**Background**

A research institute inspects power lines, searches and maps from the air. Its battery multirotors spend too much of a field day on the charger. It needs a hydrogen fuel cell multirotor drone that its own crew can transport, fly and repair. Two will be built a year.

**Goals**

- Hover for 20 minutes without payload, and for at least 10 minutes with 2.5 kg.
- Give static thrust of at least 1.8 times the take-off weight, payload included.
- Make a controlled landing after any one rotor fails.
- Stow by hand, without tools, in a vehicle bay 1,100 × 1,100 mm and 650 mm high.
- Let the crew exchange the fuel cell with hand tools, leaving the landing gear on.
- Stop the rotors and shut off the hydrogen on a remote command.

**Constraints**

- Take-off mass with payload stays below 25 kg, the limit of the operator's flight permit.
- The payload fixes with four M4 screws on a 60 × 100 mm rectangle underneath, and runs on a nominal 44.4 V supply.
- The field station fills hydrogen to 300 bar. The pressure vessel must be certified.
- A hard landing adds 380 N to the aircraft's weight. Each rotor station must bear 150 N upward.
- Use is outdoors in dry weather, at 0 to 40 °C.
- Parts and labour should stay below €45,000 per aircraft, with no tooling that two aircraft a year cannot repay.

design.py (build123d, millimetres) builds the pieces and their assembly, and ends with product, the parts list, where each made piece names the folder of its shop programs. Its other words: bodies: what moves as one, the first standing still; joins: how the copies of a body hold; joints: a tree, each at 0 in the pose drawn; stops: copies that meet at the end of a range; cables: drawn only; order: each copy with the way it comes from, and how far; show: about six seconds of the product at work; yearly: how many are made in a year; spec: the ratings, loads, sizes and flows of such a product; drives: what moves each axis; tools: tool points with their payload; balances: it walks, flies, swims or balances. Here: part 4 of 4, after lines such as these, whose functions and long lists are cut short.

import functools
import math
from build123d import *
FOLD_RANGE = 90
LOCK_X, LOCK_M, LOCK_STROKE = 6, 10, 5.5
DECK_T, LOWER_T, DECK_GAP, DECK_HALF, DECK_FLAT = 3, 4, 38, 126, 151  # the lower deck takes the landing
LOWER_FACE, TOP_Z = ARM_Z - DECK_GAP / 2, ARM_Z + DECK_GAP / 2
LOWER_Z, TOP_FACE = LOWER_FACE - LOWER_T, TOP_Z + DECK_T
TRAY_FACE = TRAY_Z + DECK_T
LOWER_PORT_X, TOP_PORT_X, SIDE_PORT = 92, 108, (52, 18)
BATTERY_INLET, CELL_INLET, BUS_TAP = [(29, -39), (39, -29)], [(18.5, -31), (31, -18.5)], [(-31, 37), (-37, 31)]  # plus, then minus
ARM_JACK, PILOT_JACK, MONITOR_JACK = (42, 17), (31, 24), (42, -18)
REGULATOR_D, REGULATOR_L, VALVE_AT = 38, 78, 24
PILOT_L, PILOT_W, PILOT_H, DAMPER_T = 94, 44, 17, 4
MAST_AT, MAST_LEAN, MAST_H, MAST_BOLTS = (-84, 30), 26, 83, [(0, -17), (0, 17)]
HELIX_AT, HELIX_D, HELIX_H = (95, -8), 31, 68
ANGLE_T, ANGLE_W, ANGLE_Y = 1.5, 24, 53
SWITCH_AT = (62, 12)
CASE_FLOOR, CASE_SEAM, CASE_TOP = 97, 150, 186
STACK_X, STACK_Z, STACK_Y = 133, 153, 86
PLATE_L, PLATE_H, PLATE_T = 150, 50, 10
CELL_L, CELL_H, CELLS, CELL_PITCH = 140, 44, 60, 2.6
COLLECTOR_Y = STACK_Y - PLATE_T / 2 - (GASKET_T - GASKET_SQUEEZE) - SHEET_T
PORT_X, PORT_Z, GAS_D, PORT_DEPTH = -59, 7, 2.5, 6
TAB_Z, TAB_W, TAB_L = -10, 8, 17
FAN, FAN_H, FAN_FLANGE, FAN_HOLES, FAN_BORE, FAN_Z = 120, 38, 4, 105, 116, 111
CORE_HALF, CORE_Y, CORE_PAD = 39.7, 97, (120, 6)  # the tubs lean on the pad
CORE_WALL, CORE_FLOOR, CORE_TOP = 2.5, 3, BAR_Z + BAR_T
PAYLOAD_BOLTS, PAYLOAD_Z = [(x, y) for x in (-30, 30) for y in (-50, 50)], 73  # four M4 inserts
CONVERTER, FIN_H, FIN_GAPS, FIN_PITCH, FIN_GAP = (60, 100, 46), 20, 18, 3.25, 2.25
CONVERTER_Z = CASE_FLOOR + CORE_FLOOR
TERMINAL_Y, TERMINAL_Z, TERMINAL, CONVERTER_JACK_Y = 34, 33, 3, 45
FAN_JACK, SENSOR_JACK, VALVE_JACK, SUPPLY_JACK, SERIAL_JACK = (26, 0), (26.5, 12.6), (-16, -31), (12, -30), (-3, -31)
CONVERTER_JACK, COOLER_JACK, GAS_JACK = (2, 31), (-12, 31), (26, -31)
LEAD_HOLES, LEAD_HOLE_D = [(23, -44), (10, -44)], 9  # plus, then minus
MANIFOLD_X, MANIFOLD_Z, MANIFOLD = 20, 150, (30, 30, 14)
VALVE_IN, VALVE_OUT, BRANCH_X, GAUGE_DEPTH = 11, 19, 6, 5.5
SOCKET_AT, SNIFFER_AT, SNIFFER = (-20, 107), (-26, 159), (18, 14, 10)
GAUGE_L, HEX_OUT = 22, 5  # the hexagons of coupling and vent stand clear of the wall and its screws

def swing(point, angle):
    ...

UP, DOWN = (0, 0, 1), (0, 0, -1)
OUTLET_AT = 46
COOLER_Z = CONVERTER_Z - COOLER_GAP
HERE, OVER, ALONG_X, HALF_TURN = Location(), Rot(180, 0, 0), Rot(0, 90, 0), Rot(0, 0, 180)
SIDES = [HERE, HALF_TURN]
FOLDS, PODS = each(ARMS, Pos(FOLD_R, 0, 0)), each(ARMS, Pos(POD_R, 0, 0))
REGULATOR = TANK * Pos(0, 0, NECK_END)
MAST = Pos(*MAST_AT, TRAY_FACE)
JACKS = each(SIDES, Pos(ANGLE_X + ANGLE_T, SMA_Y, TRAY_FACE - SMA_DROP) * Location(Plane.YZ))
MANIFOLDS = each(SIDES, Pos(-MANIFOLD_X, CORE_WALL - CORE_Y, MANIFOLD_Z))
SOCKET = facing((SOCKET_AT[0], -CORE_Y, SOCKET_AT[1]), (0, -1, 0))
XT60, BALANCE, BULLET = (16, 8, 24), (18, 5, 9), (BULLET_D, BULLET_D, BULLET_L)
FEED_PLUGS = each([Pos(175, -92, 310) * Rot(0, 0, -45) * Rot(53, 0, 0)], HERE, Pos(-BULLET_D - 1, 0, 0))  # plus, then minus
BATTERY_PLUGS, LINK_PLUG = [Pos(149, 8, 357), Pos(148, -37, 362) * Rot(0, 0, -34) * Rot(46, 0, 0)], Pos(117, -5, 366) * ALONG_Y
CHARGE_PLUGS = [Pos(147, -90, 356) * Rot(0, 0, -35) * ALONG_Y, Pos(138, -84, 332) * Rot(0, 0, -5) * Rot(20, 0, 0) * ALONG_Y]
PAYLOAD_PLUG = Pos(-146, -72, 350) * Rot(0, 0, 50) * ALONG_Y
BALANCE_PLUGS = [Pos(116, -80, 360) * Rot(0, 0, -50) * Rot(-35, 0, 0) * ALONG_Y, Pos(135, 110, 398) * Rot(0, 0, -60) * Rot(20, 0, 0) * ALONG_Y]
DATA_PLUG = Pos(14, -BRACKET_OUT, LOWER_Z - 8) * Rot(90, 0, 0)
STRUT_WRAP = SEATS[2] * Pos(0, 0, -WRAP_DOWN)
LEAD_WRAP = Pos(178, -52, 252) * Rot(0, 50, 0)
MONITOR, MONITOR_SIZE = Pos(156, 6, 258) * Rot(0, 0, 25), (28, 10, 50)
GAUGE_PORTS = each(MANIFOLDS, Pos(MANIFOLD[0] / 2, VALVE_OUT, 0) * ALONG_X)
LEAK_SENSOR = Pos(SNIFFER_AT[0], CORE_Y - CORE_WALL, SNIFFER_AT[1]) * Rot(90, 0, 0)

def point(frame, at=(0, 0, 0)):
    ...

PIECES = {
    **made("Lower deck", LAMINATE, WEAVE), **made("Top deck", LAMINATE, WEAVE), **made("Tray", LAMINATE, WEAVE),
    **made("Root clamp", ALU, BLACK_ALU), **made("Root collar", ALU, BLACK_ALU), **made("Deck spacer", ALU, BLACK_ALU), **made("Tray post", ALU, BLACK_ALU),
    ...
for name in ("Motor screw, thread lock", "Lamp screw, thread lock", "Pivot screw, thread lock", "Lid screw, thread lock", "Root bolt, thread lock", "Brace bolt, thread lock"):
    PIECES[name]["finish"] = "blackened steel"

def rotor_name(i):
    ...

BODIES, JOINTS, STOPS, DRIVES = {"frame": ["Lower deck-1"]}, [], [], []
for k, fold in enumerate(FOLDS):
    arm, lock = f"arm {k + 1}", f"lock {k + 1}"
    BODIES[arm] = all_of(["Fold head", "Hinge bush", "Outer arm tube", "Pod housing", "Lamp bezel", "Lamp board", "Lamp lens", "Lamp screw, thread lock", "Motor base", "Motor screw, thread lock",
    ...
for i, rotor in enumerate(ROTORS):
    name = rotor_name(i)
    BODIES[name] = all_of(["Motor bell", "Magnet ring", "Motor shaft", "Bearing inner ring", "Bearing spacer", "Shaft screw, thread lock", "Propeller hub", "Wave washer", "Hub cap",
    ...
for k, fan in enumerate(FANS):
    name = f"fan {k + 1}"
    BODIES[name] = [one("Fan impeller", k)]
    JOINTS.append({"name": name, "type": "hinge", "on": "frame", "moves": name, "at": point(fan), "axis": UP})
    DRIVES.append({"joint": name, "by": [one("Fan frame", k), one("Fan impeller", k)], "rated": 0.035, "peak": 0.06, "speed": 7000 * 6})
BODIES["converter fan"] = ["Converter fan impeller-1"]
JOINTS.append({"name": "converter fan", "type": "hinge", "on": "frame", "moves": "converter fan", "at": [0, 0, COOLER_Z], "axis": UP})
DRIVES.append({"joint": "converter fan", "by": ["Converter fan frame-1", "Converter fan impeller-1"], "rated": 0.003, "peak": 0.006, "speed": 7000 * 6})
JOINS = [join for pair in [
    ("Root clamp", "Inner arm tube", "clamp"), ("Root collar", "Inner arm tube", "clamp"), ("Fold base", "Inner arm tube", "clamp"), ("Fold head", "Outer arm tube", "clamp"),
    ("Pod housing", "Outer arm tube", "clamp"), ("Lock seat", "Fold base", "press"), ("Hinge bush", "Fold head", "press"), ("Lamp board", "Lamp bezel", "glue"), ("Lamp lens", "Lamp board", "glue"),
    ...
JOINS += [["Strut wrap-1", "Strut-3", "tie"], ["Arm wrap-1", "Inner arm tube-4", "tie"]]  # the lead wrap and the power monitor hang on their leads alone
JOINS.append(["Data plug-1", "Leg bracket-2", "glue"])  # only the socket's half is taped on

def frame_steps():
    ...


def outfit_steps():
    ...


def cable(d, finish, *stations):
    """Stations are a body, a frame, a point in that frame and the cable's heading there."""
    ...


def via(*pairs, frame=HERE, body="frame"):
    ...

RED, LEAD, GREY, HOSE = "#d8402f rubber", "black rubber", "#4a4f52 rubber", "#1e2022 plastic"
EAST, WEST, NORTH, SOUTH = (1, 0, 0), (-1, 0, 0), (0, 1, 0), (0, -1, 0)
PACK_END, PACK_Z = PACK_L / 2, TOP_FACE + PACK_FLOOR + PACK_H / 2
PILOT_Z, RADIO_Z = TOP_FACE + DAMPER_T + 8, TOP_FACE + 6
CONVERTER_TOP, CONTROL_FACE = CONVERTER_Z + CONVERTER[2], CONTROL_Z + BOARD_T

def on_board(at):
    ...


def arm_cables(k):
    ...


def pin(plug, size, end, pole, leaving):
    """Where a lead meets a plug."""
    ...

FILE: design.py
def power_cables():
    cables = []
    for k, (pole, colour) in enumerate(((1, RED), (-1, LEAD))):
        x, y, feed, plug = 7 * pole, 3.2 * pole, FEED_PLUGS[k], BATTERY_PLUGS[k]
        # From the converter through the feed plugs to the distribution board
        cables.append(cable(5.5, colour, *via(((*LEAD_HOLES[k], CONVERTER_TOP + TERMINAL), UP), ((*LEAD_HOLES[k], CASE_TOP + 4), UP), ((52, -44, 222 - x), EAST), ((128, -50 - y, 224 - y), (1, 0, 0.2))),
                            *via(((0, -y, -8), UP), ((0, -y, 6), UP), frame=LEAD_WRAP), *via(((192 + y, -61 - y, 275), (0, -0.5, 1))), *pin(feed, BULLET, -1, 0, False)))
        cables.append(cable(5.5, colour, *pin(feed, BULLET, 1, 0, True), *via(((128 - y, -128 - y, 352 - y), (-1, -0.2, 0.8)), ((119 - y, -124 - y, 386), (0.4, 0.5, 1)), ((142 + y, -96 - y, 396 + y), (0.7, 0.7, -0.2)),
                                                                              ((158 + y / 2, -68 - y, 358 - y / 2), (0, 0.4, -1)), ((126, -14 - x, 329 - y), (-1, 0.5, 0)), ((60, -1.3 * x, 335), WEST), (on_board(CELL_INLET[k]), (-0.2, 0, -1)))))
        # From the batteries' plugs through the monitor to the board
        cables.append(cable(5.5, colour, *pin(plug, BULLET, -1, 0, True), *via(((-x, 0, MONITOR_SIZE[2]), DOWN), frame=MONITOR)))
        cables.append(cable(5.5, colour, *via(((-x, 0, 0), DOWN), frame=MONITOR), *via(((124, 2 - x, 232), WEST), ((LOWER_PORT_X, -x, 272), UP), ((LOWER_PORT_X, -x, LOWER_FACE), UP), ((70, -x, 327), WEST),
                                                                                        (on_board(BATTERY_INLET[k]), (-0.6, 0, -1)))))
        # Each pack's own pair for the charger
        cables.append(cable(3, colour, *via(((PACK_END, -102 - y / 1.6, PACK_Z - 8), EAST), ((112, -116 - y, 362), (1, -0.2, 0))), *pin(CHARGE_PLUGS[0], XT60, -1, pole, False)))
        cables.append(cable(3, colour, *via(((PACK_END, 99 + y / 1.6, PACK_Z - 10), EAST), ((146, 96 + y, 352), (1, -0.3, -0.2)), ((180 + y, 50, 346), SOUTH), ((182 + y, -24, 336), (-0.4, -1, -0.1)), ((156, -52 - y, 326 - y), (-1, -0.5, 0.2))), *pin(CHARGE_PLUGS[1], XT60, 1, pole, False)))
    # Both packs in series, through the link plug
    cables += [
        cable(5.5, RED, *via(((PACK_END, 110, PACK_Z), EAST), ((118, 88, 390), (0.4, -0.8, 0.5)), ((136, 36, 412), (0.4, -1, 0))), *pin(BATTERY_PLUGS[0], BULLET, 1, 0, False)),
        cable(5.5, LEAD, *via(((PACK_END, -110, PACK_Z), EAST), ((98, -106, 390), (0.5, 0.4, 0.8)), ((118, -80, 402), (0.6, 0.8, -0.3))), *pin(BATTERY_PLUGS[1], BULLET, 1, 0, False)),
        cable(5.5, RED, *via(((PACK_END, -88, PACK_Z), EAST), ((112, -66, 368), (0.4, 1, 0))), *pin(LINK_PLUG, BULLET, -1, 0, False)),
        cable(5.5, LEAD, *pin(LINK_PLUG, BULLET, 1, 0, True), *via(((112, 66, 366), (-0.4, 1, 0)), ((PACK_END, 88, PACK_Z), WEST))),
        cable(3, "white plastic", *via(((PACK_END, -112, PACK_Z + 14), EAST)), *pin(BALANCE_PLUGS[0], BALANCE, -1, 0, False)),
        cable(3, "white plastic", *via(((PACK_END, 112, PACK_Z + 14), EAST)), *pin(BALANCE_PLUGS[1], BALANCE, -1, 0, False)),
    ]
    # Payload lead of the distribution board
    for pole, colour in ((1, RED), (-1, LEAD)):
        cables.append(cable(3.5, colour, *via((on_board(BUS_TAP[pole < 0]), UP), ((-70, 8 + 3 * pole, 331), WEST), ((-140, 6 + 3 * pole, 332), (-1, -0.3, 0.1)), ((-172 - 4 * pole, -30, 348), SOUTH)), *pin(PAYLOAD_PLUG, XT60, 1, -pole, False)))
    return cables


def signal_cables():
    helix, stud = (*HELIX_AT, TRAY_FACE - DECK_T - 6), ANGLE_T + 5
    return [
        cable(4, GREY, *via(((8, PILOT_W / 2, PILOT_Z), NORTH), ((6, 38, TOP_Z), DOWN), (on_board(PILOT_JACK), DOWN))),
        cable(3, LEAD, *via(((PILOT_L / 2, 0, PILOT_Z - 3), EAST), ((61, 0, RADIO_Z + 1), EAST))),
        cable(3, LEAD, *via(((-PILOT_L / 2, 0, PILOT_Z - 3), WEST), ((-62, 0, RADIO_Z + 1), WEST))),
        cable(2, LEAD, *via((helix, DOWN), ((80, HELIX_AT[1], TOP_FACE + 12), DOWN))),
        cable(2, LEAD, *via(((0, 0, -stud), DOWN), frame=JACKS[0]), *via(((60, 58, 384), WEST), ((-40, 40, 386), (-1, -0.3, 0)), ((-72, 16, TOP_FACE + 12), DOWN))),
        cable(2, LEAD, *via(((0, 0, -stud), DOWN), frame=JACKS[1]), *via(((-80, -48, 378), (0.4, 1, -0.5)), ((-76, -16, TOP_FACE + 12), DOWN))),
        cable(3, LEAD, *via(((-MAST_LEAN + 1, 0, MAST_H), (0.3, 0, -1)), ((0, 0, 0), (0.2, 0, -1)), frame=MAST), *via(((-68, 20, 374), (1, -0.4, -0.8)), ((-PILOT_L / 2, 14, PILOT_Z + 4), EAST))),
        cable(4, RED, *via(((SWITCH_AT[0], SWITCH_AT[1] - 18, TRAY_FACE + 6), SOUTH), ((76, -58, 408), (0.3, -1, 0)), ((84, -80, 392), DOWN), ((72, -52, 372), (-0.4, 1, -0.3)), ((PILOT_L / 2, -14, PILOT_Z + 4), WEST))),
        cable(3, LEAD, *via(((-30, 0, VALVE_AT), WEST), frame=REGULATOR), *via(((-68, 166, 434), (-0.3, -0.8, -0.6)), ((-88, 90, 378), (0, -1, -0.2)), ((-60, 44, 366), (1, -0.6, 0)), ((-30, PILOT_W / 2, PILOT_Z + 4), SOUTH))),
        cable(4, LEAD, *via(((0, 0, MONITOR_SIZE[2]), UP), frame=MONITOR), *via(((138, 20, 326), (-1, 0.5, 0.2)), ((70, 22, 332), WEST), (on_board(MONITOR_JACK), DOWN))),
        cable(4, LEAD, *via(((-8, 18, 8), NORTH), frame=DATA_PLUG), *via(((2, -116, 326), NORTH), ((0, -56, 328), NORTH), ((0, -39, TOP_FACE), UP), ((0, -PILOT_W / 2, PILOT_Z + 2), NORTH))),
        cable(5, GREY, *via(((6, -18, 8), SOUTH), frame=DATA_PLUG), *via(((0, 22.5, 12), DOWN), ((-3, 21, -12), DOWN), frame=STRUT_WRAP),
              *via(((58, -186, 170), (0, -0.2, -1)), ((40, -204, 116), (-1, 0, -0.6)), ((-12, -150, 104), (-0.5, 1, 0))), *via(((0, 0, 12), DOWN), frame=SOCKET)),
        cable(6, HOSE, *via(((28, 0, OUTLET_AT), EAST), frame=REGULATOR), *via(((52, 216, 436), DOWN), ((10, 200, 398), (-1, -0.4, -0.1)), ((-110, 110, 404), (-0.7, -1, 0.1)), ((-160, -26, 410), (-0.1, -1, 0.1)),
              ((-164, -84, 416), (0.1, -1, -0.3)), ((-148, -104, 384), (0.4, 0, -1)), ((-126, -62, 362), (0.3, 1, -0.1)), ((-110, -12, 350), (0.1, 0.4, -1)), ((-LOWER_PORT_X - 1, -4, LOWER_Z + 2), (0.2, 0, -1)), ((-74, -60, 262), (0.4, -1, -0.1)),
              ((-44, -96, 259), (1, -0.55, 0)), ((8, -124, 258), (1, -0.5, -0.1))), *via(((2, 16.5, 12), DOWN), ((2, 16.5, -12), DOWN), frame=STRUT_WRAP),
              *via(((42, -188, 170), (-0.2, -0.3, -1)), ((14, -194, 124), (-1, 0.3, 0)), ((-18, -156, 144), (-0.2, 1, 0.4))), *via(((0, -24, 0), NORTH), frame=MANIFOLDS[0])),
    ]


def fuel_cell_cables():
    channel, elbow_y, mouth_y = STACK_X - PLATE_L / 2 - 7, STACK_Y - 13, CORE_Y - CORE_WALL - MANIFOLD[1] - 12
    high, low = ((channel, -elbow_y, STACK_Z + PORT_Z), NORTH), ((channel, elbow_y, STACK_Z - PORT_Z), SOUTH)
    near, far = ((MANIFOLD_X + BRANCH_X, mouth_y, MANIFOLD_Z), NORTH), ((BRANCH_X - MANIFOLD_X, -mouth_y, MANIFOLD_Z), SOUTH)
    # Each stack is fed at its high port and purged at its low one, so the second stack's hoses cross over
    cables = [
        cable(4, HOSE, *via(high, ((channel, -52, 160), NORTH), ((30, -30, 153), WEST), ((6, -30, 152), WEST), far)),
        cable(4, HOSE, *via(low, ((channel, 51, 147), SOUTH), ((38.5, 38, 149), WEST), near)),
        cable(4, HOSE, *via(high, ((channel - 2, -30, 159), NORTH), ((39, 16, 155), (-0.4, 1, -0.1)), near, frame=HALF_TURN)),
        cable(4, HOSE, *via(low, ((channel - 2, 16, 147), SOUTH), ((26, -8, 150), WEST), ((8, -12, 151), (-1, -0.4, 0)), far, frame=HALF_TURN)),
    ]
    for side in SIDES:
        for end, colour in ((-1, LEAD), (1, RED)):
            tab, terminal_z = STACK_Z - end * TAB_Z, CONVERTER_Z + TERMINAL_Z
            cables.append(cable(4.5, colour, *via(((channel + 2, end * COLLECTOR_Y, tab), (0, -end, 0)), ((channel + 7, end * 52, (2 * tab + terminal_z) / 3), (0, -end, (terminal_z - tab) / 25)),
                                                  ((CONVERTER[0] / 2 + TERMINAL, end * TERMINAL_Y, terminal_z), WEST), frame=side)))
        cables.append(cable(3, GREY, *via(((STACK_X - FAN / 2, 0, FAN_Z - 8), WEST), ((channel + 3, 0, 122), UP), ((channel + 6, 0, 156), UP), ((39, 0, 172), WEST), ((*FAN_JACK, CONTROL_FACE), DOWN), frame=side)))
        cables.append(cable(1.5, GREY, *via(((STACK_X - CELL_L / 2, 11, 168), WEST), ((36, 12, 169), WEST), ((*SENSOR_JACK, CONTROL_FACE), DOWN), frame=side)))
        for dx, colour in ((0.7, LEAD), (-0.7, RED)):
            cables.append(cable(1.3, colour, *via(((dx - MANIFOLD_X, -72, 124), NORTH), ((dx - 7, -58, 134), (0.4, 0.2, 1)), ((dx - 6, -56, 156), UP), ((dx - 12, -40, 169), (-0.4, 1, 0)),
                                                  ((VALVE_JACK[0] + dx, VALVE_JACK[1], CONTROL_FACE), DOWN), frame=side)))
    jack_z, fin_x = CONVERTER_TOP + TERMINAL, -3.5 * FIN_PITCH
    return cables + [
        cable(3, LEAD, *via(((2, -CONVERTER_JACK_Y, jack_z), UP), ((2, -CONVERTER_JACK_Y, 163), UP), ((6, -37, 174), (0.6, 0.8, 0)), ((*SUPPLY_JACK, CONTROL_FACE), DOWN))),
        cable(2.5, GREY, *via(((0, CONVERTER_JACK_Y, jack_z), UP), ((0, CONVERTER_JACK_Y + 2, 162), UP), ((1, 39, 170), SOUTH), ((*CONVERTER_JACK, CONTROL_FACE), DOWN))),
        cable(3, GREY, *via(((0, 0, -CORE_WALL - 5), DOWN), frame=SOCKET), *via(((-2, -66, 114), (0.4, 0.5, 0.8)), ((1, -58, 150), UP), ((-3, -44, 175), NORTH), ((*SERIAL_JACK, CONTROL_FACE), DOWN))),
        cable(1.5, GREY, *via(((fin_x, 27.5, COOLER_Z), UP), ((fin_x, 42, 110), NORTH), ((fin_x, 57, 126), UP), ((fin_x, 56, 158), UP), ((fin_x, 42, 170), SOUTH), ((*COOLER_JACK, CONTROL_FACE), DOWN))),
        cable(2, GREY, *via(((0, 0, GAUGE_L), UP), frame=GAUGE_PORTS[0]), *via(((30, -63, 156), (0.2, 1, 0.5)), ((30, -41, 169), NORTH), ((*GAS_JACK, CONTROL_FACE), DOWN))),
        cable(2, GREY, *via(((0, 0, SNIFFER[2]), UP), frame=LEAK_SENSOR), *via(((SNIFFER_AT[0], 58, 165), SOUTH), ((SNIFFER_AT[0], 40, 169), SOUTH), ((*swing(GAS_JACK, 180), CONTROL_FACE), DOWN))),
    ]


UNLOCK = {f"lock {k + 1}": LOCK_STROKE for k in range(4)}
FOLDED = {f"fold {k + 1}": FOLD_RANGE for k in range(4)}
ROTOR_NAMES, FAN_NAMES = [rotor_name(i) for i in range(8)], ["fan 1", "fan 2", "converter fan"]

product = {
    "name": "Hydrogen fuel cell multirotor drone",
    "yearly": 2,
    "pieces": PIECES,
    "bodies": BODIES,
    "joins": JOINS,
    "joints": JOINTS,
    "stops": STOPS,
    "drives": DRIVES,
    # A payload hangs on the four inserts under the centre housing. With all of it, hover takes 2.9 kW at the budgeted 18.5 kg: the batteries add 0.55 kW to the stacks, and last 13 minutes. At the listed 20.2 kg they add 0.98 kW, and last only about 7.
    "tools": [{"on": "Centre housing-1", "at": [0, 0, PAYLOAD_Z], "payload_kg": 2.5}],
    "balances": True,

    # Rails
    #   Stacks: two of 39 V and 32 A, each by its own pair of 12 AWG leads to the hybrid converter, which gives up to 54 A by 8 AWG leads and an AS150 a pole to the distribution board.
    #   Batteries: two 6S packs in series, 44.4 V, good for 198 A. They lie on the bus itself, by 8 AWG leads, an AS150 a pole and the monitor, and fly the aircraft home if the converter stops.
    #     They are charged with 3.3 A at most: the flight controller passes the monitor's reading to the stack control board, which sets the converter's current limit by it.
    #   Motor bus: 44 to 50 V, 53 A in hover. Each controller is set to draw 24 A at most: 48 A a pod and 192 A in all, 138 A of them from the batteries, for a thrust of 2.3 times the weight.
    #   Payload: the motor bus behind a fuse of 10 A on the distribution board, by the XT60.
    #   12 V, 0.3 A, for the lamps and 5 V, 2 A, for the avionics: step-down converters on the distribution board, each behind its own fuse. The stack control board gives a second 5 V by the data plug.
    #   12 V, 12 A, for fans, valves and the stack control board, which take 6.8 A and 11.5 A at most: the converter's auxiliary supply, which runs from the bus, with or without gas.
    # Loads
    #   Each motor: three phase leads from its speed controller, which senses the rotor by the winding voltage; 58 A in the phases is reached only at low speed. There are no brakes or encoders.
    #   Each pod: one 10 AWG pair from an XT90 of the distribution board, and a 14 AWG loop on to the lower controller; one signal lead with both throttles and the lamp's 12 V.
    #   Fans, inlet valve, purge valve, stack thermistors, pressure sensor, leak sensor: one lead each to the stack control board, which reports by the data plug to the flight controller.
    #   Converter: one lead to the stack control board with its enable, its current limit and each stack's voltage and current. On a leak, low pressure, low voltage or heat the board drops the load, and then the gas.
    #   Satellite receiver, radios, pressure transducer and arming switch: one lead each to the flight controller.
    #   Shut-off valve in the regulator: 0.4 A of the avionics' 5 V and the RUN signal, by the pressure transducer's lead; it closes when either is missing.
    # Plugs: on each board, only sockets with the same pin-out are alike
    #   Distribution board: arms JST GH 4, monitor GH 6, flight controller GH 14.
    #   Stack control board: thermistors GH 2, gas sensors GH 3, converter fan GH 4, link GH 6, converter GH 7, valves PH 2, stack fans VH 4, supply XT30.
    # Stop: on the arming switch or the radio's stop channel, the flight controller cuts all eight throttles and drops RUN, which shuts the regulator's valve, and stops the converter and shuts the inlet valve through gates; the plugs part the bus.
    "cables": [c for k in range(4) for c in arm_cables(k)] + power_cables() + signal_cables() + fuel_cell_cables(),
    # Leads and hoses go in with the pieces that they pass through, and have no steps of their own
    "order": frame_steps() + outfit_steps(),
    "show": [
        {"move": UNLOCK, "seconds": 0.5},
        {"move": FOLDED, "seconds": 1},
        {"move": dict.fromkeys(FOLDED, 0), "seconds": 1},
        {"move": dict.fromkeys(UNLOCK, 0), "seconds": 0.5},
        {"light": True, "move": {**dict.fromkeys(ROTOR_NAMES, 360), **dict.fromkeys(FAN_NAMES, 720)}, "seconds": 1},
        {"move": {**dict.fromkeys(ROTOR_NAMES, 2880), **dict.fromkeys(FAN_NAMES, 3600)}, "seconds": 3, "steady": True},
    ],
    "spec": {"grams": 16000, "volts": 44.4, "watts": 2350, "run_hours": 0.33, "use": "drone, outdoor", "celsius": [0, 40], "rpm": 3500,
             # One and a half times the full thrust of one pair of rotors; a hard landing, on top of the aircraft's weight
             "loads": [{"on": "Pod housing-1", "newtons": 150, "way": UP, "at": point(PODS[0])}, {"on": "Top deck-1", "newtons": 380, "way": DOWN}]},
}
